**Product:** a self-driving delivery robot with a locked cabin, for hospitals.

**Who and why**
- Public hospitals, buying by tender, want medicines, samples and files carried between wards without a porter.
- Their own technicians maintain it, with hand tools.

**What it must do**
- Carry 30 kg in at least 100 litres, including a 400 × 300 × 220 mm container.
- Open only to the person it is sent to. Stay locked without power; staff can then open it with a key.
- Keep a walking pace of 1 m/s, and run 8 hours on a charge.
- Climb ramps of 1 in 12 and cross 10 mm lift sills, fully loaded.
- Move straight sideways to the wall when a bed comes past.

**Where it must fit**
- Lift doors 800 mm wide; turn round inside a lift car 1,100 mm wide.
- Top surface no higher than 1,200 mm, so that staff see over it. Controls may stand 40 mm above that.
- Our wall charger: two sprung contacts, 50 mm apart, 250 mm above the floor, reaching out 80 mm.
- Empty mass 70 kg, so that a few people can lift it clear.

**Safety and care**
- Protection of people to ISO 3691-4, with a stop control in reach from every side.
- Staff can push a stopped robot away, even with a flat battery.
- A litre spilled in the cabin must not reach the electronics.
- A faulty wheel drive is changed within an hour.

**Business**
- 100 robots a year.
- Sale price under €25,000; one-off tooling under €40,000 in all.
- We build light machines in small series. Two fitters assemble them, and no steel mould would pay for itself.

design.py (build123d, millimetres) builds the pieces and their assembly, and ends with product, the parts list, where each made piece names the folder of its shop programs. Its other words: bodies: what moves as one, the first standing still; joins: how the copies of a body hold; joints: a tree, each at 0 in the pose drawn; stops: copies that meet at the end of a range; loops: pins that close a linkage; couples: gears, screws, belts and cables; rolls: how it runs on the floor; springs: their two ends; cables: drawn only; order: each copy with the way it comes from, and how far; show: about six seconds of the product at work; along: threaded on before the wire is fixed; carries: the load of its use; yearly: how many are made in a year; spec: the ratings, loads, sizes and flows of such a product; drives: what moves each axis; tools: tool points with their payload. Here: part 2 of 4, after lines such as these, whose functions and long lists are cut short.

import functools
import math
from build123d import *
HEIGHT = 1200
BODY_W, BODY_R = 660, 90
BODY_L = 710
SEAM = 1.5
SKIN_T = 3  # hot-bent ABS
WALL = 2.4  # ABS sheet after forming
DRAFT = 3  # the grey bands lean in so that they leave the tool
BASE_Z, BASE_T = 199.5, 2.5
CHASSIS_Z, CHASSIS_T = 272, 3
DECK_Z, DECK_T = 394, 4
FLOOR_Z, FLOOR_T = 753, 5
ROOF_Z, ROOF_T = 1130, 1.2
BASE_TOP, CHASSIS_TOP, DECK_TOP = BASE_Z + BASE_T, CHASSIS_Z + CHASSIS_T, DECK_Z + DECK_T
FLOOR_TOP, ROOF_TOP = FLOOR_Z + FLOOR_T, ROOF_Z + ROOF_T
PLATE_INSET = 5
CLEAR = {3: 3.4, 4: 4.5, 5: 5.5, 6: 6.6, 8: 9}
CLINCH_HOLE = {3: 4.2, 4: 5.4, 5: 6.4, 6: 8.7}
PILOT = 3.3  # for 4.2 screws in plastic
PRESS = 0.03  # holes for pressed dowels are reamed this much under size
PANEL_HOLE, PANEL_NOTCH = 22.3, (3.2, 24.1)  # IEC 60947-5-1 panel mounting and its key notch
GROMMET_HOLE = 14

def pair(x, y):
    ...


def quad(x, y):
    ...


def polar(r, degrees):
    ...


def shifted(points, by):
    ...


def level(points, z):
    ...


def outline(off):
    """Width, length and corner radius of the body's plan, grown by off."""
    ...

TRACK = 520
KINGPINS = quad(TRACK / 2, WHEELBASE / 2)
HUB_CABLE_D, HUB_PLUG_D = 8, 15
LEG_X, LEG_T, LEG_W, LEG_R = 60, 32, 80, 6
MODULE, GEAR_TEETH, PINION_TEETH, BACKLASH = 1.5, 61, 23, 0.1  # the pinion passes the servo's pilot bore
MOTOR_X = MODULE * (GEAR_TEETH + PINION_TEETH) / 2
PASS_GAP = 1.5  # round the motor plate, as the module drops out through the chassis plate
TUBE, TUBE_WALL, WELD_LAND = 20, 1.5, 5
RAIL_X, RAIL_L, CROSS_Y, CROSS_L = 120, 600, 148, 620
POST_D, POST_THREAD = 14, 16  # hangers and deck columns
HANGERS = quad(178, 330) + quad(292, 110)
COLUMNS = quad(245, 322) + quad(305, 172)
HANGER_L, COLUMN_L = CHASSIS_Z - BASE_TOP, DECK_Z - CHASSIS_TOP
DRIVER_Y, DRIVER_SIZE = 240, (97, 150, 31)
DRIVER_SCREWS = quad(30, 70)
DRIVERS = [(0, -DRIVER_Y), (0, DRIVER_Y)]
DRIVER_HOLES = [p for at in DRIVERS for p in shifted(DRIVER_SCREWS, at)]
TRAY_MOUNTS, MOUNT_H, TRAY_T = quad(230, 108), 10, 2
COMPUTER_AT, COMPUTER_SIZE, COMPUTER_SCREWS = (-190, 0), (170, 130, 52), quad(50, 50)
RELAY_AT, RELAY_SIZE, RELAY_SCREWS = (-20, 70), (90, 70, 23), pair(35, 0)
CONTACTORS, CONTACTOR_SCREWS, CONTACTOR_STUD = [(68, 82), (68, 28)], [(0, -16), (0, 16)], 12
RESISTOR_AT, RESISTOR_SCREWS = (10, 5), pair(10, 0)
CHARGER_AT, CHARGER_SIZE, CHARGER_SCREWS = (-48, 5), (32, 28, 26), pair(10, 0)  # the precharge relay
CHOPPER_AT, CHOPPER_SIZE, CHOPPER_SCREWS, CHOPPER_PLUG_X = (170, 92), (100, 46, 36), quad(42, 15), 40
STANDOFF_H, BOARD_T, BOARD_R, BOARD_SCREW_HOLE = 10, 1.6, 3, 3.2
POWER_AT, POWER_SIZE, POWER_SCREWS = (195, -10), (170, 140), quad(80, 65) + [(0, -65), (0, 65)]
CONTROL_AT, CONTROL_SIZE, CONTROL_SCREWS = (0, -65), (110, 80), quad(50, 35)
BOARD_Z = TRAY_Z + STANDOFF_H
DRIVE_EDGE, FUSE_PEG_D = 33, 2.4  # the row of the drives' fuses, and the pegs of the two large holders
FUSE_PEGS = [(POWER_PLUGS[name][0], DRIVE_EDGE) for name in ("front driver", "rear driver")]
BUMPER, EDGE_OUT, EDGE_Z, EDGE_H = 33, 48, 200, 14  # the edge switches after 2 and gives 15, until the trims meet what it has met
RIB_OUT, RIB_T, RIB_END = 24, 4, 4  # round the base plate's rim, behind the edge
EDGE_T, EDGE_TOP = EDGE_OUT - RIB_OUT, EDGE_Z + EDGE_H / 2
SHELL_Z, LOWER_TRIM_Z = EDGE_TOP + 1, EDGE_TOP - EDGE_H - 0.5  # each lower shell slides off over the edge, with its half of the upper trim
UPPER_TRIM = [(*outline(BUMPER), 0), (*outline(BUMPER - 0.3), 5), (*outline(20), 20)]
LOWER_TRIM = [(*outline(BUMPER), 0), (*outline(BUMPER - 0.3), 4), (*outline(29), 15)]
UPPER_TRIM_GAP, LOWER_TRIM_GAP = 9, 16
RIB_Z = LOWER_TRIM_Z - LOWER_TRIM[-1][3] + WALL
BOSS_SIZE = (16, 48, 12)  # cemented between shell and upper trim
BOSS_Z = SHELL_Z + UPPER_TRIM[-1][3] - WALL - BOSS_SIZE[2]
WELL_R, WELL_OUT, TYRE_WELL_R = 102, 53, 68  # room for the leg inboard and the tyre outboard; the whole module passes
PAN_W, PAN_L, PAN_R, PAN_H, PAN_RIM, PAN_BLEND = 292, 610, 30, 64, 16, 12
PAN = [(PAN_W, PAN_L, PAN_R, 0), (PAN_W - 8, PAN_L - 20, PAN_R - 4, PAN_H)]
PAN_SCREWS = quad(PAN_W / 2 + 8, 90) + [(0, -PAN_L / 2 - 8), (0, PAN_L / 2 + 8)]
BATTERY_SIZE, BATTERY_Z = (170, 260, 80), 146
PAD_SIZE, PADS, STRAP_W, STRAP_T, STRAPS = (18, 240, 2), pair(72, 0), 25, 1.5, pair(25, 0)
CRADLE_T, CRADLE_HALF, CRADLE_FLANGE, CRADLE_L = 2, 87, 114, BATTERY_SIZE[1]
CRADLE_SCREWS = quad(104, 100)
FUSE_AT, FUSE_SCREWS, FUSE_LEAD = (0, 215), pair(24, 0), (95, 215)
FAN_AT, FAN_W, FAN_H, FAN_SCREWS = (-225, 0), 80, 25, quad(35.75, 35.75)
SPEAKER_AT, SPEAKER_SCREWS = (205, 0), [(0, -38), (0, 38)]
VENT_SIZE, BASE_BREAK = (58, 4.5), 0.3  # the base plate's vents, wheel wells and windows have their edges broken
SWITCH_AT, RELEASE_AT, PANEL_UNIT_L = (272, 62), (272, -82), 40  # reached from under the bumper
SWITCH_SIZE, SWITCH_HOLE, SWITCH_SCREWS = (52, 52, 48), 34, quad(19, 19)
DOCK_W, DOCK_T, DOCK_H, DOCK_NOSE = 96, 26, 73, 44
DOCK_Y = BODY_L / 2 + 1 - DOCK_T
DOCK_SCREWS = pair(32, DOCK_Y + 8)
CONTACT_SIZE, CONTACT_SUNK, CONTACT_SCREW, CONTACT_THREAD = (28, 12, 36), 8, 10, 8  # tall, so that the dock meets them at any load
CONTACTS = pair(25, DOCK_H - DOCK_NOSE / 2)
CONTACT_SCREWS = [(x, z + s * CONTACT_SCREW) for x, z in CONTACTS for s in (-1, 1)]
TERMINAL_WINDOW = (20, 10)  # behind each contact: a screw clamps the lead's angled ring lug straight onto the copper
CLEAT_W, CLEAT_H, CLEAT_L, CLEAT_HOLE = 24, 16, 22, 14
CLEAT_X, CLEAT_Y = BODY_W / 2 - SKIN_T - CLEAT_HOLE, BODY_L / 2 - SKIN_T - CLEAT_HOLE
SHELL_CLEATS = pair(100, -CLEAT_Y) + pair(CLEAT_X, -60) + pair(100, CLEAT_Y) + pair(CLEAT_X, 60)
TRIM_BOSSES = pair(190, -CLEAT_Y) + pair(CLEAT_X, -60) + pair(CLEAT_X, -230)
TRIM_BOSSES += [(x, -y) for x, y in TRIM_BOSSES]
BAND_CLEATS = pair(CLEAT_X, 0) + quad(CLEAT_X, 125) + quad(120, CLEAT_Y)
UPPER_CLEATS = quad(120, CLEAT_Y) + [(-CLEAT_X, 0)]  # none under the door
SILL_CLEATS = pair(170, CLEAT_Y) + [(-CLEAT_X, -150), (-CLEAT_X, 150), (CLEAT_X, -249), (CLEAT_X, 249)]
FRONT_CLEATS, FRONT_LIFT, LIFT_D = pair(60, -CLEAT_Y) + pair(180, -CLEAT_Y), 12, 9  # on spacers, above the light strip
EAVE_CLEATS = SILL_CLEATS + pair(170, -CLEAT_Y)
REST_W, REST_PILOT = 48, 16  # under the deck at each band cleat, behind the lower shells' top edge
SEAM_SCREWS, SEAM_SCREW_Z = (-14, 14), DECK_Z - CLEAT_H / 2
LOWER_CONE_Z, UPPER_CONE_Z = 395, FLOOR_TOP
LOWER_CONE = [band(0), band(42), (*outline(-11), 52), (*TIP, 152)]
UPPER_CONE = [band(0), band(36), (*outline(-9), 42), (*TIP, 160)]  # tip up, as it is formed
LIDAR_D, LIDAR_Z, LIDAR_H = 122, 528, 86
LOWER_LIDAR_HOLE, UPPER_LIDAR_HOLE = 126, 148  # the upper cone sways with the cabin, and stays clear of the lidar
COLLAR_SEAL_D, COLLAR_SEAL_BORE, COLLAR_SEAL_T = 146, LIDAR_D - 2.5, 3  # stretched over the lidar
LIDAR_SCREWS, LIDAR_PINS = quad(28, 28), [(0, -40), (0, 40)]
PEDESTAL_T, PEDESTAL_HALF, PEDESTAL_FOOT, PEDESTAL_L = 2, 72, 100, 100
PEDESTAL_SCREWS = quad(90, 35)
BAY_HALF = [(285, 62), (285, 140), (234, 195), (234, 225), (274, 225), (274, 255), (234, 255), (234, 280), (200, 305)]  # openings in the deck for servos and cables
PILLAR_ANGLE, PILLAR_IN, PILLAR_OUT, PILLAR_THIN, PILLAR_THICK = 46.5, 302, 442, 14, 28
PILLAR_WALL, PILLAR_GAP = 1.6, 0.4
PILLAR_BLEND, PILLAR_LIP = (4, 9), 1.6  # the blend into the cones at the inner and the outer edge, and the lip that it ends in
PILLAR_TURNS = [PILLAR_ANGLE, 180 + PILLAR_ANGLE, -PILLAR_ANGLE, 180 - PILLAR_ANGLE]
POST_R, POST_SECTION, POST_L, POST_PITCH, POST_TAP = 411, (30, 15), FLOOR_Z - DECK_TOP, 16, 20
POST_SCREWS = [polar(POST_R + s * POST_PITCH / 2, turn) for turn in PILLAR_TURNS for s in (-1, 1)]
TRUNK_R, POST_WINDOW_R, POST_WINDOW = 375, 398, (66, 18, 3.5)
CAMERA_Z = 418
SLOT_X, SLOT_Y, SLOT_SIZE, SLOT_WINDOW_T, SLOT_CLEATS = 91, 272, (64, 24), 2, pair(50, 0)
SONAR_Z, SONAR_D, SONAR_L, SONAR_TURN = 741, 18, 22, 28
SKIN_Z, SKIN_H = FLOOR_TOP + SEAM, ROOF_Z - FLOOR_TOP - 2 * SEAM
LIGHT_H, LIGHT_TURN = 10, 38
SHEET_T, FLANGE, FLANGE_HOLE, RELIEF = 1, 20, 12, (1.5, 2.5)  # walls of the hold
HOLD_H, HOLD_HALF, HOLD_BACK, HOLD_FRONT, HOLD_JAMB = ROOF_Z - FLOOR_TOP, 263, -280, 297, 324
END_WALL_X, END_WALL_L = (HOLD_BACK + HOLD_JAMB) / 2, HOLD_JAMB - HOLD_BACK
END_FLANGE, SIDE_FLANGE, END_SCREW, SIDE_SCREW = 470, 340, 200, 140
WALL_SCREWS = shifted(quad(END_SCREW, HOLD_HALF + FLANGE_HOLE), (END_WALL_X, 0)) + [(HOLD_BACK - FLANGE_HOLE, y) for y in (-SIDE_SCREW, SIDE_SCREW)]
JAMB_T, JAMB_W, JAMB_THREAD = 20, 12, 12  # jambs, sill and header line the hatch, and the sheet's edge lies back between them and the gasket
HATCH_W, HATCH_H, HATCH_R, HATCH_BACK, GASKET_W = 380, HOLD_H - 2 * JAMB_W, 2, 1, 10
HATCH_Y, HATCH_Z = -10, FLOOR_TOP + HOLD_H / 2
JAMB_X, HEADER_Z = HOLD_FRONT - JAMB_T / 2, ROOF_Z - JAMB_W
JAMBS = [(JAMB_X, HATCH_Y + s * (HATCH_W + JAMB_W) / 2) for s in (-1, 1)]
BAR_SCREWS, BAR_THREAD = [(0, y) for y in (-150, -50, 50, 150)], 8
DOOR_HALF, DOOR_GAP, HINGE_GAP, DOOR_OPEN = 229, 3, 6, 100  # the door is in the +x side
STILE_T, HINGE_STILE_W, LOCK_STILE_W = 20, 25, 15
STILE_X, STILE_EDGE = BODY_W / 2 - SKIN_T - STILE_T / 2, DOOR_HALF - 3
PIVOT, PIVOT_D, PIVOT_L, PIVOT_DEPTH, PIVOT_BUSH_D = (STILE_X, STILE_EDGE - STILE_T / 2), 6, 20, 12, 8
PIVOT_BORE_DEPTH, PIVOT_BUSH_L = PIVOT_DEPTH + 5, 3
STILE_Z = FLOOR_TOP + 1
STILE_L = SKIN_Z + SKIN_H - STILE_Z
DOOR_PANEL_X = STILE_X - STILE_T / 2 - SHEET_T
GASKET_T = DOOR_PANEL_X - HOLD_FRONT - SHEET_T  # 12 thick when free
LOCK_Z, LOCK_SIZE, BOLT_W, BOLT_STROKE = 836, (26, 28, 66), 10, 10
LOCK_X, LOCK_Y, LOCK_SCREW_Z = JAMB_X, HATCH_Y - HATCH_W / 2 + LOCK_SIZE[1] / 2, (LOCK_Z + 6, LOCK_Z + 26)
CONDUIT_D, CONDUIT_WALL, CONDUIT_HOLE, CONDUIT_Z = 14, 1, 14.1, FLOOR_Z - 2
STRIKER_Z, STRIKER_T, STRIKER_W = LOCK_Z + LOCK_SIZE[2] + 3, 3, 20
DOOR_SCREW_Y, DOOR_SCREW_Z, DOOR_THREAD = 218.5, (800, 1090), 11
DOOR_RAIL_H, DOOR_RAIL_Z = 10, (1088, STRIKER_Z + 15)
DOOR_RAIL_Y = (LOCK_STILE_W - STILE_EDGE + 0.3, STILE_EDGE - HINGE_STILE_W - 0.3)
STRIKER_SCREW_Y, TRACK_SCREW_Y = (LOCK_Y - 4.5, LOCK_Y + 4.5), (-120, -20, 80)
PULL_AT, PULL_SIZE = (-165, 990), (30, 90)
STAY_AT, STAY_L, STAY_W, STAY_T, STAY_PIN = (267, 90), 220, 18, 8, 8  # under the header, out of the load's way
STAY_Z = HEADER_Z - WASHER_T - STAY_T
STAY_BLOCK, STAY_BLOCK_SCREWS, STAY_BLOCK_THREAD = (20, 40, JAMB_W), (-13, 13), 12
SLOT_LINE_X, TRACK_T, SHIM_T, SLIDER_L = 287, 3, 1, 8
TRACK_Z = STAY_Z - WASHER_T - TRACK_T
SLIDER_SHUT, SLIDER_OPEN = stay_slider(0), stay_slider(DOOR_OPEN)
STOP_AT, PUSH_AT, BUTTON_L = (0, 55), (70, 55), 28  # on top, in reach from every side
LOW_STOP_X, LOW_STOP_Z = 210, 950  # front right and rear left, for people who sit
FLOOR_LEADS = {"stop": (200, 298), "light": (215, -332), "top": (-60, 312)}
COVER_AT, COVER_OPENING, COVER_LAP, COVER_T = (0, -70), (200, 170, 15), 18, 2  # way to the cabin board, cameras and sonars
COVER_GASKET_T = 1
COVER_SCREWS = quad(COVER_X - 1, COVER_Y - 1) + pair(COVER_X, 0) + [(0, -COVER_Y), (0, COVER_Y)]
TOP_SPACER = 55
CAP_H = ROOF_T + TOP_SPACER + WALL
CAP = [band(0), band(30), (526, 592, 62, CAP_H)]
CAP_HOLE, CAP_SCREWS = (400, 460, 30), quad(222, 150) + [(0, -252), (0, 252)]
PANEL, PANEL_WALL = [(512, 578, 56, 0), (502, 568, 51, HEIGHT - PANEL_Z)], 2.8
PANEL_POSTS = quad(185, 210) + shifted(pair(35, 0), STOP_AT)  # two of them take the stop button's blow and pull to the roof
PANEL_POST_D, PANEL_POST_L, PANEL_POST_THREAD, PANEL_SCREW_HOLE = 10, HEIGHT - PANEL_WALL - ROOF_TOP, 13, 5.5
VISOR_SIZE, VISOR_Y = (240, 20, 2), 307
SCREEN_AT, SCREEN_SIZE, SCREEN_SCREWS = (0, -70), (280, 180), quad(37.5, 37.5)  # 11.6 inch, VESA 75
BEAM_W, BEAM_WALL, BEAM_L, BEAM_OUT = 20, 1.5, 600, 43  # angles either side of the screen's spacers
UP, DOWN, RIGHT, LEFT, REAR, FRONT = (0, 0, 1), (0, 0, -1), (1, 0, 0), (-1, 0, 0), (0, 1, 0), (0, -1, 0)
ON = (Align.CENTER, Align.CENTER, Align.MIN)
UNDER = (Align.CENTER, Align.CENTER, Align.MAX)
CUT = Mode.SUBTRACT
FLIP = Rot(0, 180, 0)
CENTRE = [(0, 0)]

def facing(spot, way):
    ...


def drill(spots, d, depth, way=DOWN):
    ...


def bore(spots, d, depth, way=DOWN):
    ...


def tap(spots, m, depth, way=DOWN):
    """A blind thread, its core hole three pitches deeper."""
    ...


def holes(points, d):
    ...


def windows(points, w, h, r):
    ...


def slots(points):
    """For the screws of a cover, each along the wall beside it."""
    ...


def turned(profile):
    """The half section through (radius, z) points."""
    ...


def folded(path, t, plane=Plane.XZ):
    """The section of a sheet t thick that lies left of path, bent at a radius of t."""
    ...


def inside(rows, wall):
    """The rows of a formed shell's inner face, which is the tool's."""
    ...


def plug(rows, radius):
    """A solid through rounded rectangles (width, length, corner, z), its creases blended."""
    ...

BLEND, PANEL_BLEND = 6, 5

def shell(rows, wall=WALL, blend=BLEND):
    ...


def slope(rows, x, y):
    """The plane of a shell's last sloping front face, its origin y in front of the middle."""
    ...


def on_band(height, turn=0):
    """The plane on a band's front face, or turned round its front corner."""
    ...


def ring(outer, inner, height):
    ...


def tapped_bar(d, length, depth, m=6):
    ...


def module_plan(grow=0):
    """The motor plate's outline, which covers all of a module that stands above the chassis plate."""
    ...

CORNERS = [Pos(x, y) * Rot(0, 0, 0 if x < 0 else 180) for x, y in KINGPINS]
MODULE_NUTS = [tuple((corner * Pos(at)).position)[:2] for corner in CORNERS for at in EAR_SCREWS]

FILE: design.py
def make_chassis_plate():
    module_window = module_plan(PASS_GAP)
    with BuildPart() as part:
        with BuildSketch():
            RectangleRounded(*outline(-10))
            between_rails, between_tubes = 2 * (RAIL_X - WELD_LAND) - TUBE, 2 * (CROSS_Y - WELD_LAND) - TUBE
            windows(CENTRE, between_rails, between_tubes, 15)
            windows([(0, -BODY_L / 2), (0, BODY_L / 2)], between_rails, 66, 15)
            windows(DRIVERS, between_rails, 116, 15)
            windows(pair(RAIL_X + TUBE / 2 + WELD_LAND + 38, 0), 76, between_tubes, 15)
            windows(pair(BODY_W / 2 - 60, 0), 260, 190, 15)
            with Locations(*CORNERS):
                add(module_window, mode=CUT)
            holes(MODULE_NUTS, CLINCH_HOLE[6])
            holes(HANGERS + COLUMNS, CLEAR[6])
            holes(DRIVER_HOLES + TRAY_MOUNTS, CLINCH_HOLE[4])
        extrude(amount=CHASSIS_T)
    return part.part


def box_tube(length):
    with BuildPart() as part:
        with BuildSketch(Plane.YZ):
            RectangleRounded(TUBE, TUBE, 2 * TUBE_WALL)
            windows(CENTRE, TUBE - 2 * TUBE_WALL, TUBE - 2 * TUBE_WALL, TUBE_WALL)
        extrude(amount=length / 2, both=True)
    return part.part


def make_rail():
    return box_tube(RAIL_L)


def make_cross_tube():
    return box_tube(CROSS_L)


def make_hanger():
    return tapped_bar(POST_D, HANGER_L, POST_THREAD)


def make_deck_column():
    return tapped_bar(POST_D, COLUMN_L, POST_THREAD)


TRAY_SCREWS = (shifted(COMPUTER_SCREWS, COMPUTER_AT) + shifted(RELAY_SCREWS, RELAY_AT) + shifted(RESISTOR_SCREWS, RESISTOR_AT)
               + shifted(CHARGER_SCREWS, CHARGER_AT) + shifted(CHOPPER_SCREWS, CHOPPER_AT) + [p for at in CONTACTORS for p in shifted(CONTACTOR_SCREWS, at)])
TRAY_STANDOFFS = shifted(POWER_SCREWS, POWER_AT) + shifted(CONTROL_SCREWS, CONTROL_AT)


def make_electronics_tray():
    with BuildPart() as part:
        with BuildSketch():
            RectangleRounded(574, 238, 10)
            windows([COMPUTER_AT], 140, 76, 10)
            windows([POWER_AT], 130, 100, 10)
            holes(TRAY_MOUNTS + TRAY_SCREWS, CLEAR[4])
            holes(TRAY_STANDOFFS, CLINCH_HOLE[3])
        extrude(amount=TRAY_T)
    return part.part


def board(size, screws):
    with BuildPart() as part:
        with BuildSketch():
            RectangleRounded(*size, BOARD_R)
            holes(screws, BOARD_SCREW_HOLE)
        extrude(amount=BOARD_T)
    return part.part


def make_power_board():
    with BuildPart() as part:
        add(board(POWER_SIZE, POWER_SCREWS))
        drill(level(FUSE_PEGS, BOARD_T), FUSE_PEG_D, BOARD_T)
    return part.part


def make_base_board():
    return board(CONTROL_SIZE, CONTROL_SCREWS)


def make_cabin_board():
    return board(CONTROL_SIZE, CONTROL_SCREWS)


COMPUTER_PORTS = {name: 14 * (k - 4) for k, name in enumerate(("left depth", "right depth", "supply", "control", "camera", "lidar", "sound", "radio", "screen"))}
COMPUTER_PORT_Z = 24


def make_computer():  # its ports face the side, where a hand reaches them once a lower shell is off
    w, l, h = COMPUTER_SIZE
    with BuildPart() as part:
        with BuildSketch():
            RectangleRounded(w, l, 4)
        extrude(amount=h)
        with Locations((0, 0, h)), GridLocations(1, 10, 1, 12):
            Box(w, 6, 10, align=UNDER, mode=CUT)
        with Locations(*[(-w / 2, y, COMPUTER_PORT_Z) for y in COMPUTER_PORTS.values()]):
            Box(6, 11, 14)
        drill(level(COMPUTER_SCREWS, 0), 4, 8, UP)
    return part.part


def make_safety_relay():
    w, l, h = RELAY_SIZE
    with BuildPart() as part:
        Box(w, l, h, align=ON)
        with Locations((0, -l / 2 + 8, h), (0, l / 2 - 8, h)):
            Box(w - 10, 10, 6, align=ON)
        drill(level(RELAY_SCREWS, 0), 4, 8, UP)
    return part.part


def make_contactor():
    with BuildPart() as part:
        with BuildSketch():
            RectangleRounded(40, 46, 6)
        extrude(amount=38)
        with Locations((0, -CONTACTOR_STUD, 38), (0, CONTACTOR_STUD, 38)):
            Cylinder(5, 6, align=ON)
        drill(level(CONTACTOR_SCREWS, 0), 4, 8, UP)
    return part.part


def make_precharge_resistor():
    with BuildPart() as part:
        Box(28, 16, 15, align=ON)
        with Locations(facing((0, 0, 8), RIGHT)):
            Cylinder(1.5, 44)
        drill(level(RESISTOR_SCREWS, 0), 4, 8, UP)
    return part.part


def make_precharge_relay():
    w, l, h = CHARGER_SIZE
    with BuildPart() as part:
        with BuildSketch():
            RectangleRounded(w, l, 2)
        extrude(amount=h)
        with Locations((0, 0, h)):
            Box(w - 6, l - 6, 6, align=ON)
        drill(level(CHARGER_SCREWS, 0), 4, 8, UP)
    return part.part


def make_brake_chopper():
    w, l, h = CHOPPER_SIZE
    with BuildPart() as part:
        Box(w, l, h, align=ON)
        with Locations((-10, 0, h)), GridLocations(8, 1, 9, 1):
            Box(5, l, 14, align=UNDER, mode=CUT)
        with Locations((CHOPPER_PLUG_X, 0, h)):
            Box(8, 14, 6, align=ON)
        drill(level(CHOPPER_SCREWS, 0), 4, 8, UP)
    return part.part


DRIVER_PLUGS = {"motor": (30, 45), "supply": (-20, 0), "bus": (20, 0), "release": (0, 20), "creep": (0, -20)}


def make_wheel_driver():
    w, l, h = DRIVER_SIZE
    with BuildPart() as part:
        with BuildSketch():
            RectangleRounded(w, l, 3)
            holes(DRIVER_SCREWS, CLEAR[4])
        extrude(amount=3)
        Box(w, l - 22, h, align=ON)
        with Locations(*level(quad(*DRIVER_PLUGS["motor"]), h)):
            Cylinder(HUB_PLUG_D / 2, 6, align=ON)
        with Locations(*level([DRIVER_PLUGS[name] for name in ("supply", "bus", "release", "creep")], h)):
            Box(22, 12, 6, align=ON)
    return part.part


# ================================================================ bumper, belly and lower shell
BASE_NUTS = PAN_SCREWS + shifted(FUSE_SCREWS, FUSE_AT)
FAN_NUTS = shifted(FAN_SCREWS, FAN_AT)
BASE_TAPPERS = shifted(SPEAKER_SCREWS, SPEAKER_AT) + DOCK_SCREWS


def make_base_plate():
    with BuildPart() as part:
        with BuildSketch():
            RectangleRounded(*outline(RIB_OUT - RIB_T))
            with BuildSketch(mode=CUT):
                with Locations(*KINGPINS):
                    Circle(WELL_R)
                Rectangle(TRACK + 2 * WELL_OUT, BODY_L, mode=Mode.INTERSECT)
            holes(KINGPINS, 2 * TYRE_WELL_R)
            windows([(0, 10)], 2 * CRADLE_HALF + 6, 310, 8)
            windows([(0, -228)], 220, 110, 15)
            for at in (FAN_AT, SPEAKER_AT):
                with Locations(at), GridLocations(1, 8, 1, 7):
                    SlotOverall(*VENT_SIZE, mode=CUT)
            holes([FUSE_LEAD], GROMMET_HOLE)
            holes(HANGERS, CLEAR[6])
            slots(SHELL_CLEATS)
            holes(shifted(SPEAKER_SCREWS, SPEAKER_AT) + DOCK_SCREWS + shifted(SWITCH_SCREWS, SWITCH_AT), CLEAR[4])
            holes(BASE_NUTS + FAN_NUTS, CLINCH_HOLE[4])
            holes([SWITCH_AT], SWITCH_HOLE)
            holes([RELEASE_AT], PANEL_HOLE)
            with Locations((RELEASE_AT[0], RELEASE_AT[1] - PANEL_HOLE / 2)):
                Rectangle(*PANEL_NOTCH, align=(Align.CENTER, Align.MIN), mode=CUT)
            holes(CRADLE_SCREWS, CLINCH_HOLE[5])
        extrude(amount=BASE_T)
    return part.part


def make_bumper_rib():  # backs the sensing edge, and carries a foot on the ledge or the robot when it is lifted there
    with BuildPart() as part:
        with BuildSketch():
            RectangleRounded(*outline(RIB_OUT))
            RectangleRounded(*outline(RIB_OUT - RIB_T), mode=CUT)
        extrude(amount=EDGE_TOP - RIB_Z)
        split(bisect_by=Plane.XZ.offset(RIB_END))
    return part.part


def trim(rows, gap):
    with BuildPart() as part:
        shell(rows)
        with BuildSketch():
            RectangleRounded(*outline(gap))
        extrude(amount=rows[-1][3], mode=CUT)
    return part.part


def make_upper_trim():
    with BuildPart() as part:
        add(trim(UPPER_TRIM, UPPER_TRIM_GAP))
        split(bisect_by=Plane.XZ.offset(SEAM / 2))
    return part.part


def make_trim_boss():
    with BuildPart() as part:
        Box(*BOSS_SIZE, align=(Align.MIN, Align.CENTER, Align.MIN))
    return part.part


def make_lower_trim():
    return trim(LOWER_TRIM, LOWER_TRIM_GAP)


def make_sensing_edge():
    w, l, r = outline(RIB_OUT)
    with BuildPart() as part:
        with BuildLine() as path:
            FilletPolyline((w / 2, -1), (w / 2, -l / 2), (-w / 2, -l / 2), (-w / 2, -1), radius=r)
        with BuildSketch(Plane.XZ.offset(1)) as section:
            with Locations((w / 2 + EDGE_T / 2, 0)):
                Rectangle(EDGE_T, EDGE_H)
            fillet(section.vertices().group_by(Axis.X)[-1], EDGE_H / 2 - 1)
        sweep(path=path.wire())
    return part.part


def make_belly_pan():
    with BuildPart() as part:
        add(plug(PAN, PAN_BLEND))
        with BuildSketch():
            RectangleRounded(PAN_W + 2 * PAN_RIM, PAN_L + 2 * PAN_RIM, PAN_R + PAN_RIM)
            holes(PAN_SCREWS, CLEAR[4])
        extrude(amount=WALL)
        add(plug(inside(PAN, WALL), PAN_BLEND - WALL), mode=CUT)
    return part.part


def hat(half, foot, height, t):
    """A top-hat section that stands on its feet."""
    return folded([(-foot, 0), (-half, 0), (-half, height - t), (half, height - t), (half, 0), (foot, 0)], t)


CRADLE_H = BASE_Z - BATTERY_Z + PAD_SIZE[2] + CRADLE_T


def make_battery_cradle():
    with BuildPart() as part:
        extrude(hat(CRADLE_HALF, CRADLE_FLANGE, CRADLE_H, CRADLE_T), CRADLE_L / 2, both=True)
        drill(level(CRADLE_SCREWS, 0), CLEAR[5], CRADLE_H, UP)
        with BuildSketch(Plane.XY.offset(CRADLE_H)):
            RectangleRounded(120, 160, 15)
        extrude(amount=-CRADLE_T, mode=CUT)
    return part.part


BATTERY_PLUGS = {"plus": (-66, 42), "minus": (60, 66), "data": (-60, 66)}


def make_battery():
    w, l, h = BATTERY_SIZE
    with BuildPart() as part:
        Box(w, l, h, align=ON)
        fillet(part.edges().filter_by(Axis.Z), 6)
        with Locations(*[(x, l / 2, z) for x, z in BATTERY_PLUGS.values()]):
            Box(24, 6, 14)
    return part.part


def make_battery_pad():
    with BuildPart() as part:
        with BuildSketch():
            RectangleRounded(*PAD_SIZE[:2], 3)
        extrude(amount=PAD_SIZE[2])
    return part.part


def make_battery_strap():  # round pack and cradle
    height = BATTERY_SIZE[2] + PAD_SIZE[2] + CRADLE_T
    with BuildPart() as part:
        with BuildSketch(Plane.YZ):
            with Locations((0, height / 2)):
                RectangleRounded(CRADLE_L + 2 * STRAP_T, height + 2 * STRAP_T, STRAP_T)
                Rectangle(CRADLE_L, height, mode=CUT)
        extrude(amount=STRAP_W / 2, both=True)
    return part.part


def make_fuse_holder():
    with BuildPart() as part:
        with BuildSketch():
            RectangleRounded(70, 24, 4)
        extrude(amount=20)
        drill(level(FUSE_SCREWS, 0), CLEAR[4], 20, UP)
        drill(level(FUSE_SCREWS, 20), 9, 16)
    return part.part


def make_fan():
    with BuildPart() as part:
        with BuildSketch():
            RectangleRounded(FAN_W, FAN_W, 4)
            holes(FAN_SCREWS, CLEAR[4])
            holes(CENTRE, FAN_W - 4)
            Circle(16)
            with PolarLocations(FAN_W / 4, 7):
                Rectangle(FAN_W / 2 - 2, 3)
        extrude(amount=FAN_H)
    return part.part


def make_speaker():
    with BuildPart() as part:
        with BuildSketch():
            RectangleRounded(68, 90, 8)
            holes(SPEAKER_SCREWS, PILOT)
        extrude(amount=28)
        with BuildSketch():
            Circle(30)
        extrude(amount=8, taper=60, mode=CUT)
    return part.part


def make_main_switch():
    w, l, h = SWITCH_SIZE
    with BuildPart() as part:
        with BuildSketch():
            RectangleRounded(w, l, 4)
        extrude(amount=h)
        Cylinder(SWITCH_HOLE / 2 - 1, BASE_T + 4, align=UNDER)
        with BuildSketch():
            SlotOverall(SWITCH_HOLE - 4, 8)
        extrude(amount=-18)
        drill(level(SWITCH_SCREWS, 0), 4, 8, UP)
    return part.part


def make_key_release():  # pulls the door's bolt when there is no power
    with BuildPart() as part:
        Cylinder(11, PANEL_UNIT_L, align=UNDER)
        Cylinder(14, 4, align=ON)
        Box(PANEL_NOTCH[0] - 0.3, PANEL_NOTCH[1] - PANEL_HOLE / 2 - 0.3, 2, align=(Align.CENTER, Align.MIN, Align.MAX))
        with Locations((0, 0, 4)):
            Box(2, 9, 12, align=UNDER, mode=CUT)
    return part.part


def make_dock_block():
    w, depth, h = CONTACT_SIZE
    with BuildPart() as part:
        Box(DOCK_W, DOCK_T - SKIN_T - 1, DOCK_H, align=(Align.CENTER, Align.MIN, Align.MIN))
        with BuildSketch(Plane.XZ):
            with Locations((0, DOCK_H - DOCK_NOSE / 2)):
                RectangleRounded(DOCK_W - 6, DOCK_NOSE - 2, 4)
        extrude(amount=-DOCK_T)
        with Locations(*[(x, DOCK_T, z) for x, z in CONTACTS]):
            Box(w + 0.6, 2 * CONTACT_SUNK, h + 0.6, mode=CUT)
        with BuildSketch(Plane.XZ):
            with Locations(*CONTACTS):
                SlotOverall(*TERMINAL_WINDOW)
        extrude(amount=-DOCK_T, mode=CUT)
        drill([(x, 0, z) for x, z in CONTACT_SCREWS], CLEAR[4], DOCK_T, REAR)
        drill(level(shifted(DOCK_SCREWS, (0, -DOCK_Y)), 0), PILOT, 18, UP)
        with Locations((0, 0, 15)):
            Box(48, 2 * DOCK_T, 20, mode=CUT)
    return part.part


def make_dock_contact():
    with BuildPart() as part:
        Box(*CONTACT_SIZE, align=(Align.CENTER, Align.MIN, Align.CENTER))
        tap([(0, 0, z) for z in (-CONTACT_SCREW, 0, CONTACT_SCREW)], 4, CONTACT_THREAD, REAR)
    return part.part


def skin_section():
    with BuildSketch() as section:
        RectangleRounded(*outline(0))
        RectangleRounded(*outline(-SKIN_T), mode=CUT)
    return section.sketch


SHELL_H = LOWER_CONE_Z - SEAM - SHELL_Z


def make_front_shell():
    with BuildPart() as part:
        extrude(skin_section(), SHELL_H)
        split(bisect_by=Plane.XZ.offset(SEAM / 2))
        drill([(-BODY_W / 2, SEAM_SCREWS[0], SEAM_SCREW_Z - SHELL_Z)], CLEAR[4] + 1, BODY_W, RIGHT)
    return part.part


def make_rear_shell():
    with BuildPart() as part:
        add(make_front_shell(), rotation=(0, 0, 180))
        with BuildSketch(Plane.XZ):
            with Locations((0, BASE_TOP + DOCK_H - DOCK_NOSE / 2 - SHELL_Z)):
                RectangleRounded(DOCK_W - 5, DOCK_NOSE - 1, 4.5)
            with Locations((0, 139)), GridLocations(12, 1, 19, 1):
                SlotOverall(44, 5, rotation=90)
        extrude(amount=-BODY_L, mode=CUT)
    return part.part


def cleat(lean):
    tilt = CLEAT_H / 2 * math.tan(math.radians(lean))
    with BuildPart() as part:
        with BuildSketch(Plane.XZ):
            Polygon((CLEAT_HOLE - CLEAT_L, 0), (CLEAT_HOLE + tilt, 0), (CLEAT_HOLE - tilt, CLEAT_H), (CLEAT_HOLE - CLEAT_L, CLEAT_H), align=None)
        extrude(amount=CLEAT_W / 2, both=True)
        Hole(PILOT / 2)
    return part.part


def make_cleat():
    return cleat(0)


def make_band_cleat():
    return cleat(DRAFT)


REST_PILOTS = [(CLEAT_HOLE, y, CLEAT_H / 2) for y in SEAM_SCREWS]


def make_shell_rest():
    with BuildPart() as part:
        with Locations((CLEAT_HOLE - CLEAT_L / 2, 0)):
            Box(CLEAT_L, REST_W, CLEAT_H, align=ON)
        Hole(CLEAR[4] / 2)
        drill(REST_PILOTS, PILOT, REST_PILOT, LEFT)
    return part.part


# ================================================================ waist
def make_waist_deck():
    with BuildPart() as part:
        with BuildSketch():
            RectangleRounded(*outline(-PLATE_INSET))
            with BuildSketch(mode=CUT) as bays:
                for s in (-1, 1):
                    Polygon(*[(s * x, s * y) for x, y in BAY_HALF], *[(-s * x, s * y) for x, y in BAY_HALF[::-1]], align=None)
                fillet(bays.vertices(), 12)
            windows(pair(200, 0), 170, 64, 12)
            holes(CENTRE, 60)
            holes(POST_SCREWS, CLEAR[8])
            holes(COLUMNS, CLEAR[6])
            slots(BAND_CLEATS)
            holes(PEDESTAL_SCREWS, CLINCH_HOLE[4])
        extrude(amount=DECK_T)
    return part.part


def make_lidar_pedestal():
    height = LIDAR_Z - DECK_TOP
    with BuildPart() as part:
        extrude(hat(PEDESTAL_HALF, PEDESTAL_FOOT, height, PEDESTAL_T), PEDESTAL_L / 2, both=True)
        drill(level(PEDESTAL_SCREWS + LIDAR_SCREWS, 0), CLEAR[4], height, UP)
        drill(level(LIDAR_PINS, 0), 4.2, height, UP)
        drill([(0, 0, 0)], 24, height, UP)
        with BuildSketch(Plane.YZ):
            with Locations((0, height / 2)):
                RectangleRounded(PEDESTAL_L - 40, height - 50, 10)
        extrude(amount=PEDESTAL_FOOT, both=True, mode=CUT)
    return part.part


def make_lidar():
    r = LIDAR_D / 2
    with BuildPart() as part:
        revolve(turned([(0, 0), (r, 0), (r, 18), (r - 0.5, 18.5), (r - 0.5, 71), (r, 71.5), (r, LIDAR_H - 3), (r - 3, LIDAR_H), (0, LIDAR_H)]), Axis.Z)
        Cylinder(8, 10, align=UNDER)
        with Locations(*LIDAR_PINS):
            Cylinder(2, 4, align=UNDER)
        drill(level(LIDAR_SCREWS, 0), 4, 8, UP)
    return part.part


def make_lidar_seal():  # keeps water out of the base
    return ring(COLLAR_SEAL_D, COLLAR_SEAL_BORE, COLLAR_SEAL_T)

def make_post():
    ends = pair(POST_PITCH / 2, 0)
    with BuildPart() as part:
        Box(*POST_SECTION, POST_L, align=ON)
        tap(level(ends, POST_L), 8, POST_TAP)
        tap(level(ends, 0), 8, POST_TAP, UP)
    return part.part


def cone(rows, lidar_hole):
    with BuildPart() as part:
        shell(rows)
        with BuildSketch():
            Circle(lidar_hole / 2)
            with Locations(*[Rot(0, 0, turn) * Pos(POST_WINDOW_R, 0) for turn in PILLAR_TURNS]):
                RectangleRounded(*POST_WINDOW)
        extrude(amount=rows[-1][3], mode=CUT)
    return part.part


CAMERA_SEAT = on_band(CAMERA_Z - LOWER_CONE_Z)
SONAR_SEATS = [on_band(UPPER_CONE_Z - SONAR_Z, turn) for turn in (-SONAR_TURN, 0, SONAR_TURN)]
SLOT_SEATS = [slope(UPPER_CONE, x, SLOT_Y) for x in (-SLOT_X, SLOT_X)]


def make_lower_cone():
    with BuildPart() as part:
        add(cone(LOWER_CONE, LOWER_LIDAR_HOLE))
        with Locations(CAMERA_SEAT):
            Hole(PANEL_HOLE / 2, 2 * WALL)
    return part.part


def make_upper_cone():
    with BuildPart() as part:
        add(cone(UPPER_CONE, UPPER_LIDAR_HOLE))
        with Locations(*SONAR_SEATS):
            Hole(SONAR_D / 2, 2 * WALL)
        with BuildSketch(*SLOT_SEATS):
            SlotOverall(*SLOT_SIZE)
        extrude(amount=2 * WALL, both=True, mode=CUT)
    return part.part


def ridge(rows, at):
    """The height of a cone's corner ridge under a pillar, so far from the lidar."""
    c, s = polar(1, PILLAR_ANGLE)
    (r0, z0), (r1, z1) = [((w / 2 - r) * c + (l / 2 - r) * s + r, z) for w, l, r, z in rows[-2:]]
    return z0 + (z1 - z0) * (r0 - at) / (r0 - r1)


def fin_plan(inner=0, outer=0):
    """A pillar's plan about its post, wider by so much a side at its inner and its outer edge."""
    a, b = (PILLAR_IN - POST_R, PILLAR_THIN / 2 + inner), (PILLAR_OUT - POST_R, PILLAR_THICK / 2 + outer)
    with BuildSketch() as plan:
        Polygon((a[0], -a[1]), (b[0], -b[1]), b, a, align=None)
        fillet(plan.vertices().group_by(Axis.X)[-1], 4 + outer)
        fillet(plan.vertices().group_by(Axis.X)[0], 4 + inner)
    return plan.sketch


def pillar_blend(rows):
    """The hollow blend in which a pillar meets a cone, z 0 at the cone's rim."""
    plan, foot = fin_plan(*[r - 0.5 for r in PILLAR_BLEND]), rows[1][3] + 1
    with BuildPart() as part:
        for at, half, r in zip((PILLAR_IN, PILLAR_OUT), (PILLAR_THIN / 2 - 0.1, PILLAR_THICK / 2 - 0.1), PILLAR_BLEND):
            z = ridge(rows, at) + PILLAR_LIP
            with BuildSketch(Plane.YZ.offset(at - POST_R)):
                Polygon((-half - r, foot), (half + r, foot), (half + r, z + r), (-half - r, z + r), align=None)
                holes(pair(half + r, z + r), 2 * r)
        loft(ruled=True)
        extrude(plan, rows[-1][3], dir=UP, mode=Mode.INTERSECT)
    return part.part


@functools.cache
def make_pillar_cover():
    """A fin that points at the lidar, so that it hides the least; its origin is on the post at deck level."""
    outer, lower, upper = PILLAR_OUT - POST_R, LOWER_CONE_Z - DECK_TOP, UPPER_CONE_Z - DECK_TOP
    to_body = Pos(-POST_R, 0) * Rot(0, 0, -PILLAR_ANGLE)
    foot, head = lower + LOWER_CONE[1][3] - 1, upper - UPPER_CONE[1][3] + 1
    plan, blends = fin_plan(), [Pos(0, 0, lower) * pillar_blend(LOWER_CONE), Pos(0, 0, upper) * Rot(180, 0, 0) * pillar_blend(UPPER_CONE)]
    with BuildPart() as part:
        with BuildSketch(Plane.XY.offset(foot)):
            add(plan)
        extrude(amount=head - foot)
        add(blends)
        with BuildSketch(Plane.XY.offset(foot)):
            add(plan)
            offset(amount=-PILLAR_WALL)
        extrude(amount=head - foot, mode=CUT)
        with BuildSketch(*[Plane.XY.offset(z) for z in (100, 255)]):  # ribs that slide over the post
            back = -POST_SECTION[0] / 2 - 3
            Polygon((back, -10.5), (outer - 1.5, -12.8), (outer - 1.5, 12.8), (back, 10.5), align=None)
            Rectangle(POST_SECTION[0] + 2 * PILLAR_GAP, POST_SECTION[1] + 2 * PILLAR_GAP, mode=CUT)
        extrude(amount=4)
        add(to_body * Pos(0, 0, lower + PILLAR_GAP) * plug(LOWER_CONE, BLEND), mode=CUT)
        add(to_body * Pos(0, 0, upper - PILLAR_GAP) * FLIP * plug(UPPER_CONE, BLEND), mode=CUT)
    return part.part


def make_mirrored_pillar_cover():
    with BuildPart() as part:
        add(mirror(make_pillar_cover(), Plane.XZ, mode=Mode.PRIVATE))
    return part.part


def make_front_camera():
    with BuildPart() as part:
        Cylinder(11, 30, align=UNDER)
        Cone(13, 12, 1.5, align=ON)
        drill([(0, 0, 1.5)], 16, 1)
    return part.part


def make_sonar():
    with BuildPart() as part:
        revolve(turned([(0, -SONAR_L), (SONAR_D / 2 - 0.05, -SONAR_L), (SONAR_D / 2 - 0.05, 0.5), (7.5, 1), (6.5, 1), (6.5, 0.3), (0, 0.3)]), Axis.Z)
    return part.part


def make_slot_window():
    with BuildPart() as part:
        with BuildSketch():
            SlotOverall(SLOT_SIZE[0] - 0.4, SLOT_SIZE[1] - 0.4)
        extrude(amount=SLOT_WINDOW_T)
    return part.part


def make_depth_camera():
    with BuildPart() as part:
        with BuildSketch():
            RectangleRounded(120, 20, 4)
            holes(SLOT_CLEATS, CLEAR[4])
        extrude(amount=3)
        with BuildSketch(Plane.XY.offset(6)):
            RectangleRounded(68, 26, 6)
        extrude(amount=-CLEAT_H - 5)
        drill(level(pair(20, 0), 1 - CLEAT_H), 10, 1, UP)
    return part.part


# ================================================================ cabin
def make_cabin_floor():
    with BuildPart() as part:
        with BuildSketch():
            RectangleRounded(*outline(-PLATE_INSET))
            windows([(0, -308), (70, 308)], 150, 36, 10)
            windows([COVER_AT], *COVER_OPENING)
            holes(POST_SCREWS, CLEAR[8])
            holes(JAMBS, CLEAR[5])
            holes(WALL_SCREWS + shifted(BAR_SCREWS, (JAMB_X, HATCH_Y)), CLEAR[4])
            slots(UPPER_CLEATS + SILL_CLEATS + FRONT_CLEATS)
            holes([(LOCK_X, LOCK_Y)], CONDUIT_D + 0.5)
            holes(list(FLOOR_LEADS.values()), GROMMET_HOLE)
            holes(shifted(COVER_SCREWS, COVER_AT), CLINCH_HOLE[4])
            holes([PIVOT], PIVOT_BUSH_D)
        extrude(amount=FLOOR_T)
    return part.part


def make_floor_cover():
    w, l, r = COVER_OPENING
    with BuildPart() as part:
        with BuildSketch():
            RectangleRounded(w + 2 * COVER_LAP, l + 2 * COVER_LAP, r)
            holes(COVER_SCREWS, CLEAR[4])
            holes(CONTROL_SCREWS, CLINCH_HOLE[3])
        extrude(amount=COVER_T)
    return part.part


def make_cover_gasket():  # drawn as squeezed
    w, l, r = COVER_OPENING
    with BuildPart() as part:
        with BuildSketch():
            RectangleRounded(w + 2 * COVER_LAP, l + 2 * COVER_LAP, r)
            windows(CENTRE, w, l, r)
            holes(COVER_SCREWS, CLEAR[4])
        extrude(amount=COVER_GASKET_T)
    return part.part


def channel(length, height, flange, flange_l):
    """A panel along y that stands on x = 0, the middle of its top and bottom folded toward +x."""
    with BuildPart() as part:
        with BuildSketch(Plane.YZ):
            Rectangle(length, height, align=(Align.CENTER, Align.MIN))
            with Locations((0, 0), (0, height)):
                Rectangle(flange_l + 2 * RELIEF[0], 2 * RELIEF[1], mode=CUT)
        extrude(amount=SHEET_T)
        extrude(folded([(flange, height), (0, height), (0, 0), (flange, 0)], SHEET_T), flange_l / 2, both=True)
    return part.part


def hold_wall(length, flange_l, screw_y):  # the sealant under walls, jambs and sill, which makes the hold a tight pan, is left out
    with BuildPart() as part:
        add(channel(length, HOLD_H, FLANGE, flange_l))
        drill([(FLANGE_HOLE, -screw_y, 0), (FLANGE_HOLE, screw_y, 0)], CLINCH_HOLE[4], HOLD_H, UP)
    return part.part


def make_end_wall():
    return hold_wall(END_WALL_L, END_FLANGE, END_SCREW)


def make_back_wall():
    return hold_wall(2 * (HOLD_HALF + SHEET_T), SIDE_FLANGE, SIDE_SCREW)


def make_door_frame():
    with BuildPart() as part:
        with BuildSketch(Plane.YZ):
            Rectangle(2 * HOLD_HALF - 1, HOLD_H - 1)
            windows([(HATCH_Y, 0)], HATCH_W + 2 * HATCH_BACK, HATCH_H + 2 * HATCH_BACK, HATCH_R)
        extrude(amount=SHEET_T)
    return part.part


JAMB_SCREWS = [(0, JAMB_W / 2, z - FLOOR_TOP) for z in LOCK_SCREW_Z]


def make_jamb():  # backs the gasket and carries the lock
    with BuildPart() as part:
        Box(JAMB_T, JAMB_W, HOLD_H, align=ON)
        tap([(0, 0, 0)], 5, JAMB_THREAD, UP)
        tap([(0, 0, HOLD_H)], 5, JAMB_THREAD)
        drill(JAMB_SCREWS, CLEAR[4], JAMB_W, FRONT)
    return part.part


HEADER_TAPS = [(-JAMB_T / 2, STAY_AT[1] - HATCH_Y + y, JAMB_W / 2) for y in STAY_BLOCK_SCREWS]


def make_sill():
    with BuildPart() as part:
        Box(JAMB_T, HATCH_W, JAMB_W, align=ON)
        tap(level(BAR_SCREWS, 0), 4, BAR_THREAD, UP)
        drill([(0, LOCK_Y - HATCH_Y, 0)], CONDUIT_HOLE, JAMB_W, UP)
    return part.part


def make_header():
    with BuildPart() as part:
        Box(JAMB_T, HATCH_W, JAMB_W, align=ON)
        tap(level(BAR_SCREWS, JAMB_W), 4, BAR_THREAD)
        tap(HEADER_TAPS, 5, STAY_BLOCK_THREAD, RIGHT)
    return part.part


def make_lock_conduit():  # shields the lock's lead and its release cable
    return ring(CONDUIT_D, CONDUIT_D - 2 * CONDUIT_WALL, LOCK_Z - CONDUIT_Z)


def make_door_gasket():  # drawn as the door squeezes it
    with BuildPart() as part:
        with BuildSketch():
            RectangleRounded(HATCH_H + 2 * GASKET_W, HATCH_W + 2 * GASKET_W, HATCH_R + GASKET_W)
            windows(CENTRE, HATCH_H, HATCH_W, HATCH_R)
        extrude(amount=GASKET_T)
    return part.part


def light_zone(turn):
    """The plan of the front face and of so many degrees of both its corners."""
    x, y = BODY_W / 2 - BODY_R, BODY_R - BODY_L / 2
    dx, dy = polar(2 * BODY_R, turn - 90)
    with BuildSketch() as zone:
        Polygon((-x, y), (-x - dx, y + dy), (x + dx, y + dy), (x, y), align=None)
    return zone.sketch


def make_cabin_skin():
    with BuildPart() as part:
        extrude(skin_section(), SKIN_H)
        with Locations((BODY_W / 2, (HINGE_GAP - DOOR_GAP) / 2)):
            Box(4 * SKIN_T, 2 * DOOR_HALF + DOOR_GAP + HINGE_GAP, SKIN_H, align=ON, mode=CUT)
        extrude(light_zone(LIGHT_TURN + 0.3), LIGHT_H, dir=UP, mode=CUT)
        drill([(LOW_STOP_X, -BODY_L / 2, LOW_STOP_Z - SKIN_Z)], PANEL_HOLE, 2 * SKIN_T, REAR)
        drill([(-LOW_STOP_X, BODY_L / 2, LOW_STOP_Z - SKIN_Z)], PANEL_HOLE, 2 * SKIN_T, FRONT)
    return part.part


def make_light_diffuser():
    with BuildPart() as part:
        extrude(skin_section(), LIGHT_H)
        extrude(light_zone(LIGHT_TURN), LIGHT_H, dir=UP, mode=Mode.INTERSECT)
    return part.part


def make_led_strip():
    with BuildPart() as part:
        with BuildSketch():
            RectangleRounded(*outline(-SKIN_T))
            RectangleRounded(*outline(-SKIN_T - 3), mode=CUT)
        extrude(amount=LIGHT_H - 2)
        extrude(light_zone(LIGHT_TURN - 2), LIGHT_H, dir=UP, mode=Mode.INTERSECT)
    return part.part


def make_stop_button():
    with BuildPart() as part:
        revolve(turned([(0, -BUTTON_L), (11, -BUTTON_L), (11, 0), (14.5, 0), (14.5, 8), (9, 8), (9, 14), (20, 14), (20, 21), (15, 25), (0, 26)]), Axis.Z)
    return part.part


def make_push_button():  # opens the wheel brakes while it is held
    with BuildPart() as part:
        revolve(turned([(0, -BUTTON_L), (11, -BUTTON_L), (11, 0), (14.5, 0), (13.5, 3), (10, 3), (10, 2), (0, 2)]), Axis.Z)
    return part.part


# ================================================================ door
def make_door_skin():
    with BuildPart() as part:
        with BuildSketch(Plane.YZ):
            with Locations((0, SKIN_H / 2)):
                RectangleRounded(2 * DOOR_HALF, SKIN_H, 2)
            windows([(PULL_AT[0], PULL_AT[1] - SKIN_Z)], *PULL_SIZE, 8)
        extrude(amount=SKIN_T)
    return part.part


def make_door_pull():
    w, h = PULL_SIZE
    with BuildPart() as part:
        with BuildSketch(Plane.YZ):
            RectangleRounded(w + 8, h + 8, 12)
        extrude(amount=1.5)
        with BuildSketch(Plane.YZ):
            RectangleRounded(w - 0.6, h - 0.6, 8)
        extrude(amount=-17)
        with BuildSketch(Plane.YZ.offset(1.5)):
            RectangleRounded(w - 4, h - 4, 6)
        extrude(amount=-17, mode=CUT)
    return part.part


HINGE_STILE_Y = STILE_T / 2 - HINGE_STILE_W / 2
HINGE_STILE_SCREWS = [(-STILE_T / 2, DOOR_SCREW_Y - PIVOT[1], z - STILE_Z) for z in DOOR_SCREW_Z]
LOCK_STILE_Y = LOCK_STILE_W / 2 - STILE_EDGE
LOCK_STILE_SCREWS = [(-STILE_T / 2, -DOOR_SCREW_Y - LOCK_STILE_Y, z - STILE_Z) for z in DOOR_SCREW_Z]
DOOR_RAIL_SCREWS = [(-STILE_T / 2, y, 0) for y in STRIKER_SCREW_Y + TRACK_SCREW_Y]


def make_hinge_stile():
    with BuildPart() as part:
        with Locations((0, HINGE_STILE_Y)):
            Box(STILE_T, HINGE_STILE_W, STILE_L, align=ON)
        for z, way in ((0, UP), (STILE_L, DOWN)):
            bore([(0, 0, z)], PIVOT_D - PRESS, PIVOT_BORE_DEPTH, way)
        tap(HINGE_STILE_SCREWS, 4, DOOR_THREAD, RIGHT)
    return part.part


def make_lock_stile():
    with BuildPart() as part:
        Box(STILE_T, LOCK_STILE_W, STILE_L, align=ON)
        tap(LOCK_STILE_SCREWS, 4, DOOR_THREAD, RIGHT)
    return part.part


def make_door_rail():
    start, end = DOOR_RAIL_Y
    with BuildPart() as part:
        with Locations((0, (start + end) / 2)):
            Box(STILE_T, end - start, DOOR_RAIL_H)
        tap(DOOR_RAIL_SCREWS, 4, DOOR_THREAD, RIGHT)
    return part.part


DOOR_SCREWS = ([(y, z) for y in (-DOOR_SCREW_Y, DOOR_SCREW_Y) for z in DOOR_SCREW_Z]
               + [(STRIKER_SCREW_Y[0], DOOR_RAIL_Z[0])] + [(y, DOOR_RAIL_Z[1]) for y in TRACK_SCREW_Y[1:]])
STRIKER_SCREWS, TRACK_SCREWS = [(y, DOOR_RAIL_Z[1]) for y in STRIKER_SCREW_Y], [(y, DOOR_RAIL_Z[0]) for y in TRACK_SCREW_Y]


def make_door_panel():
    with BuildPart() as part:
        add(channel(2 * STILE_EDGE, STILE_L, STILE_T, 2 * (STILE_EDGE - HINGE_STILE_W - 2)))
        drill([(0, y, z - STILE_Z) for y, z in DOOR_SCREWS + STRIKER_SCREWS + TRACK_SCREWS], CLEAR[4], SHEET_T, RIGHT)
    return part.part


def make_stay_track():
    """An angle on the door; the stay's pin runs in its slot between friction washers, and the slot's end stops the open door."""
    slot, play = SLOT_LINE_X - DOOR_PANEL_X, 0.4
    first, last = SLIDER_SHUT - 2, SLIDER_OPEN - play / 2
    with BuildPart() as part:
        section = folded([(0, DOOR_RAIL_Z[0] - 8 - TRACK_Z), (0, TRACK_T), (slot - 11, TRACK_T)], TRACK_T, Plane.XZ.offset(12 - first))
        extrude(section, last - first + 26, dir=REAR)
        with BuildSketch():
            SlotCenterPoint((slot, (first + last) / 2), (slot, last), STAY_PIN + play)
        extrude(amount=TRACK_T, mode=CUT)
        drill([(0, y, z - TRACK_Z) for y, z in TRACK_SCREWS], CLEAR[4], TRACK_T, LEFT)
    return part.part


def make_stay_link():
    with BuildPart() as part:
        with BuildSketch():
            SlotCenterPoint((STAY_L / 2, 0), (STAY_L, 0), STAY_W)
            holes(CENTRE, STAY_PIN + 0.1)
            holes([(STAY_L, 0)], 6)
        extrude(amount=STAY_T)
    return part.part


STAY_BLOCK_HOLES = [(-STAY_BLOCK[0] / 2, y, STAY_BLOCK[2] / 2) for y in STAY_BLOCK_SCREWS]


def make_stay_block():
    with BuildPart() as part:
        Box(*STAY_BLOCK, align=ON)
        Hole(6 / 2)
        drill(STAY_BLOCK_HOLES, CLEAR[5], STAY_BLOCK[0], RIGHT)
    return part.part


def shoulder_screw(length):  # DIN 923, M6
    with BuildPart() as part:
        revolve(turned([(0, -9), (2.4, -9), (3, -8.4), (3, 0), (STAY_PIN / 2, 0), (STAY_PIN / 2, length), (6.5, length), (6.5, length + 3.1), (0, length + 3.1)]), Axis.Z)
        with Locations((0, 0, length + 3.1)):
            Box(13, 1.6, 1.6, align=UNDER, mode=CUT)
    return part.part


def make_striker():
    bolt = LOCK_X - DOOR_PANEL_X
    with BuildPart() as part:
        extrude(folded([(bolt - BOLT_W / 2 - 6, 0), (0, 0), (0, DOOR_RAIL_Z[1] + 7 - STRIKER_Z)], STRIKER_T), STRIKER_W / 2, both=True)
        with BuildSketch():
            with Locations((bolt + 0.3, 0)):
                RectangleRounded(BOLT_W + 1.2, BOLT_W + 4, 0.8)
        extrude(amount=STRIKER_T, mode=CUT)
        drill([(0, y - LOCK_Y, z - STRIKER_Z) for y, z in STRIKER_SCREWS], CLEAR[4], STRIKER_T, LEFT)
    return part.part


LOCK_TAPS = [(0, -LOCK_SIZE[1] / 2, z - LOCK_Z) for z in LOCK_SCREW_Z]


def make_lock_case():
    w, l, h = LOCK_SIZE
    with BuildPart() as part:
        Box(w, l, h, align=ON)
        with Locations((0, 0, h)):
            Box(BOLT_W + 0.1, BOLT_W + 0.1, 22 + BOLT_STROKE, align=UNDER, mode=CUT)
        with Locations((0, 0, h - 22 - BOLT_STROKE)):
            Box(BOLT_W + 0.1, BOLT_W + 6, 2 + BOLT_STROKE, align=ON, mode=CUT)
        drill(LOCK_TAPS, 4, 10, REAR)
    return part.part


def make_lock_bolt():
    with BuildPart() as part:
        with BuildSketch(Plane.XZ):
            Polygon((-BOLT_W / 2, -22), (BOLT_W / 2, -22), (BOLT_W / 2, 0), (1 - BOLT_W / 2, BOLT_STROKE), (-BOLT_W / 2, BOLT_STROKE), align=None)
        extrude(amount=BOLT_W / 2, both=True)
        with Locations((0, 0, -22)):
            Box(BOLT_W, BOLT_W + 5, 2, align=ON)
    return part.part


# ================================================================ top
def make_roof():
    with BuildPart() as part:
        with BuildSketch():
            RectangleRounded(*outline(-PLATE_INSET))
            windows([(0, -314), (0, 314)], 280, 44, 10)
            holes(WALL_SCREWS + shifted(BAR_SCREWS, (JAMB_X, HATCH_Y)) + CAP_SCREWS + PANEL_POSTS + shifted(SCREEN_SCREWS, SCREEN_AT), CLEAR[4])
            slots(EAVE_CLEATS)
            holes(JAMBS, CLEAR[5])
            holes([PIVOT], PIVOT_BUSH_D)
        extrude(amount=ROOF_T)
    return part.part


def make_roof_beam():  # carries a hand that leans on the screen or strikes the stop button to the walls
    with BuildPart() as part:
        with BuildSketch(Plane.YZ):
            Polygon((0, 0), (BEAM_W, 0), (BEAM_W, BEAM_WALL), (BEAM_WALL, BEAM_WALL), (BEAM_WALL, BEAM_W), (0, BEAM_W), align=None)
        extrude(amount=BEAM_L / 2, both=True)
    return part.part


def make_cap():
    with BuildPart() as part:
        shell(CAP)
        with BuildSketch():
            RectangleRounded(*CAP_HOLE)
        extrude(amount=CAP_H, mode=CUT)
        drill(level(CAP_SCREWS, 0), CLEAR[4], CAP_H, UP)
    return part.part


SCREEN_WINDOW = (SCREEN_SIZE[0] + 1, SCREEN_SIZE[1] + 1, 6.5)


def make_top_panel():
    with BuildPart() as part:
        shell(PANEL, PANEL_WALL, PANEL_BLEND)
        with BuildSketch():
            with Locations(SCREEN_AT):
                RectangleRounded(*SCREEN_WINDOW)
            with Locations(STOP_AT, PUSH_AT):
                Circle(PANEL_HOLE / 2)
        extrude(amount=PANEL[-1][3], mode=CUT)
        drill(level(PANEL_POSTS, PANEL[-1][3]), PANEL_SCREW_HOLE, PANEL_WALL)
    return part.part


def make_panel_post():
    return tapped_bar(PANEL_POST_D, PANEL_POST_L, PANEL_POST_THREAD, 4)


def make_visor():
    with BuildPart() as part:
        with BuildSketch():
            RectangleRounded(*VISOR_SIZE[:2], 4)
        extrude(amount=VISOR_SIZE[2])
    return part.part


def make_screen():
    height = HEIGHT - ROOF_TOP - TOP_SPACER
    with BuildPart() as part:
        with BuildSketch():
            RectangleRounded(*SCREEN_SIZE, 6)
        extrude(amount=height)
        with BuildSketch(Plane.XY.offset(height - PANEL_WALL - 0.3)):  # flange that backs the top panel
            RectangleRounded(SCREEN_SIZE[0] + 20, SCREEN_SIZE[1] + 20, 6)
        extrude(amount=-1.5)
        with BuildSketch(Plane.XY.offset(height)):
            Rectangle(256, 144)
        extrude(amount=-0.5, mode=CUT)
        with Locations((-60, 50, 0)):
            Box(24, 20, 14, align=UNDER)
        drill(level(SCREEN_SCREWS, 0), 4, 8, UP)
    return part.part


def puck(w, l, h):
    with BuildPart() as part:
        with BuildSketch():
            RectangleRounded(w, l, 5)
        extrude(amount=h)
        fillet(part.edges().group_by(Axis.Z)[-1], 2)
    return part.part


# ================================================================ places
SIDES = ["front left", "front right", "rear left", "rear right"]
LEG, MOTOR = Pos(LEG_X, 0), Pos(MOTOR_X, 0)
MESH = Rot(0, 0, 180 + 180 / PINION_TEETH)
LOWER_CONE_AT, UPPER_CONE_AT = Pos(0, 0, LOWER_CONE_Z), Pos(0, 0, UPPER_CONE_Z) * FLIP
PILLARS = [Rot(0, 0, turn) * Pos(POST_R, 0, DECK_TOP) for turn in PILLAR_TURNS]
DEPTH_MOUNTS = [UPPER_CONE_AT * slope(inside(UPPER_CONE, WALL), x, SLOT_Y - 1).location * FLIP for x in (-SLOT_X, SLOT_X)]
DEPTH_CLEATS = [mount * Pos(x, y) * Rot(0, 0, 0 if x < 0 else 180) for mount in DEPTH_MOUNTS for x, y in SLOT_CLEATS]
COVER_TOP = FLOOR_TOP + COVER_GASKET_T + COVER_T
STAY = Pos(*STAY_AT, STAY_Z) * Rot(0, 0, math.degrees(math.atan2(SLIDER_SHUT - STAY_AT[1], SLOT_LINE_X - STAY_AT[0])))
SLIDER = STAY * Pos(STAY_L, 0) * FLIP
POWER_BOARD = Pos(*POWER_AT, BOARD_Z)
BASE_BOARD, CABIN_BOARD = Pos(*CONTROL_AT, BOARD_Z), Pos(*COVER_AT, COVER_TOP - STANDOFF_H) * FLIP
KEY_RELEASE = Pos(*RELEASE_AT, BASE_Z) * FLIP
STOP_BUTTON, PUSH_BUTTON = Pos(*STOP_AT, HEIGHT), Pos(*PUSH_AT, HEIGHT)
LOW_STOPS = [facing((LOW_STOP_X, -BODY_L / 2, LOW_STOP_Z), FRONT), facing((-LOW_STOP_X, BODY_L / 2, LOW_STOP_Z), REAR)]
CAMERA = LOWER_CONE_AT * CAMERA_SEAT.location
SONARS = [UPPER_CONE_AT * seat.location for seat in SONAR_SEATS]


def down(points, z):
    """Places for what stands on a face, or for screws that go down into it."""
    return [Pos(x, y, z) for x, y in points]


def up(points, z):
    return [Pos(x, y, z) * FLIP for x, y in points]


def at_corners(places, on=Pos()):
    return [corner * on * place for corner in CORNERS for place in places]


def on_kingpins(z, on=Pos()):
    return at_corners([Pos(0, 0, z)], on)


def on_walls(points, z, turn=Pos()):
    """Places for cleats, each with its +x face on the wall beside it."""
    return [Pos(x, y, z) * Rot(0, 0, math.copysign(90, y) if abs(y) == CLEAT_Y else 0 if x > 0 else 180) * turn for x, y in points]


def halves(z):
    return [Pos(0, 0, z) * Rot(0, 0, turn) for turn in (0, 180)]


def copies(piece, places):
    return [place * piece for place in places]


BOSS_PLACES = [at * Pos(CLEAT_HOLE + SKIN_T, 0) for at in on_walls(TRIM_BOSSES, BOSS_Z)]


if __name__ == "__main__":
    assembly = Compound(children=[
        Pos(0, 0, CHASSIS_Z) * make_chassis_plate(),  # Chassis plate-1
        *copies(make_rail(), [at * Rot(0, 0, 90) for at in down(pair(RAIL_X, 0), CHASSIS_Z - TUBE / 2)]),  # Rail
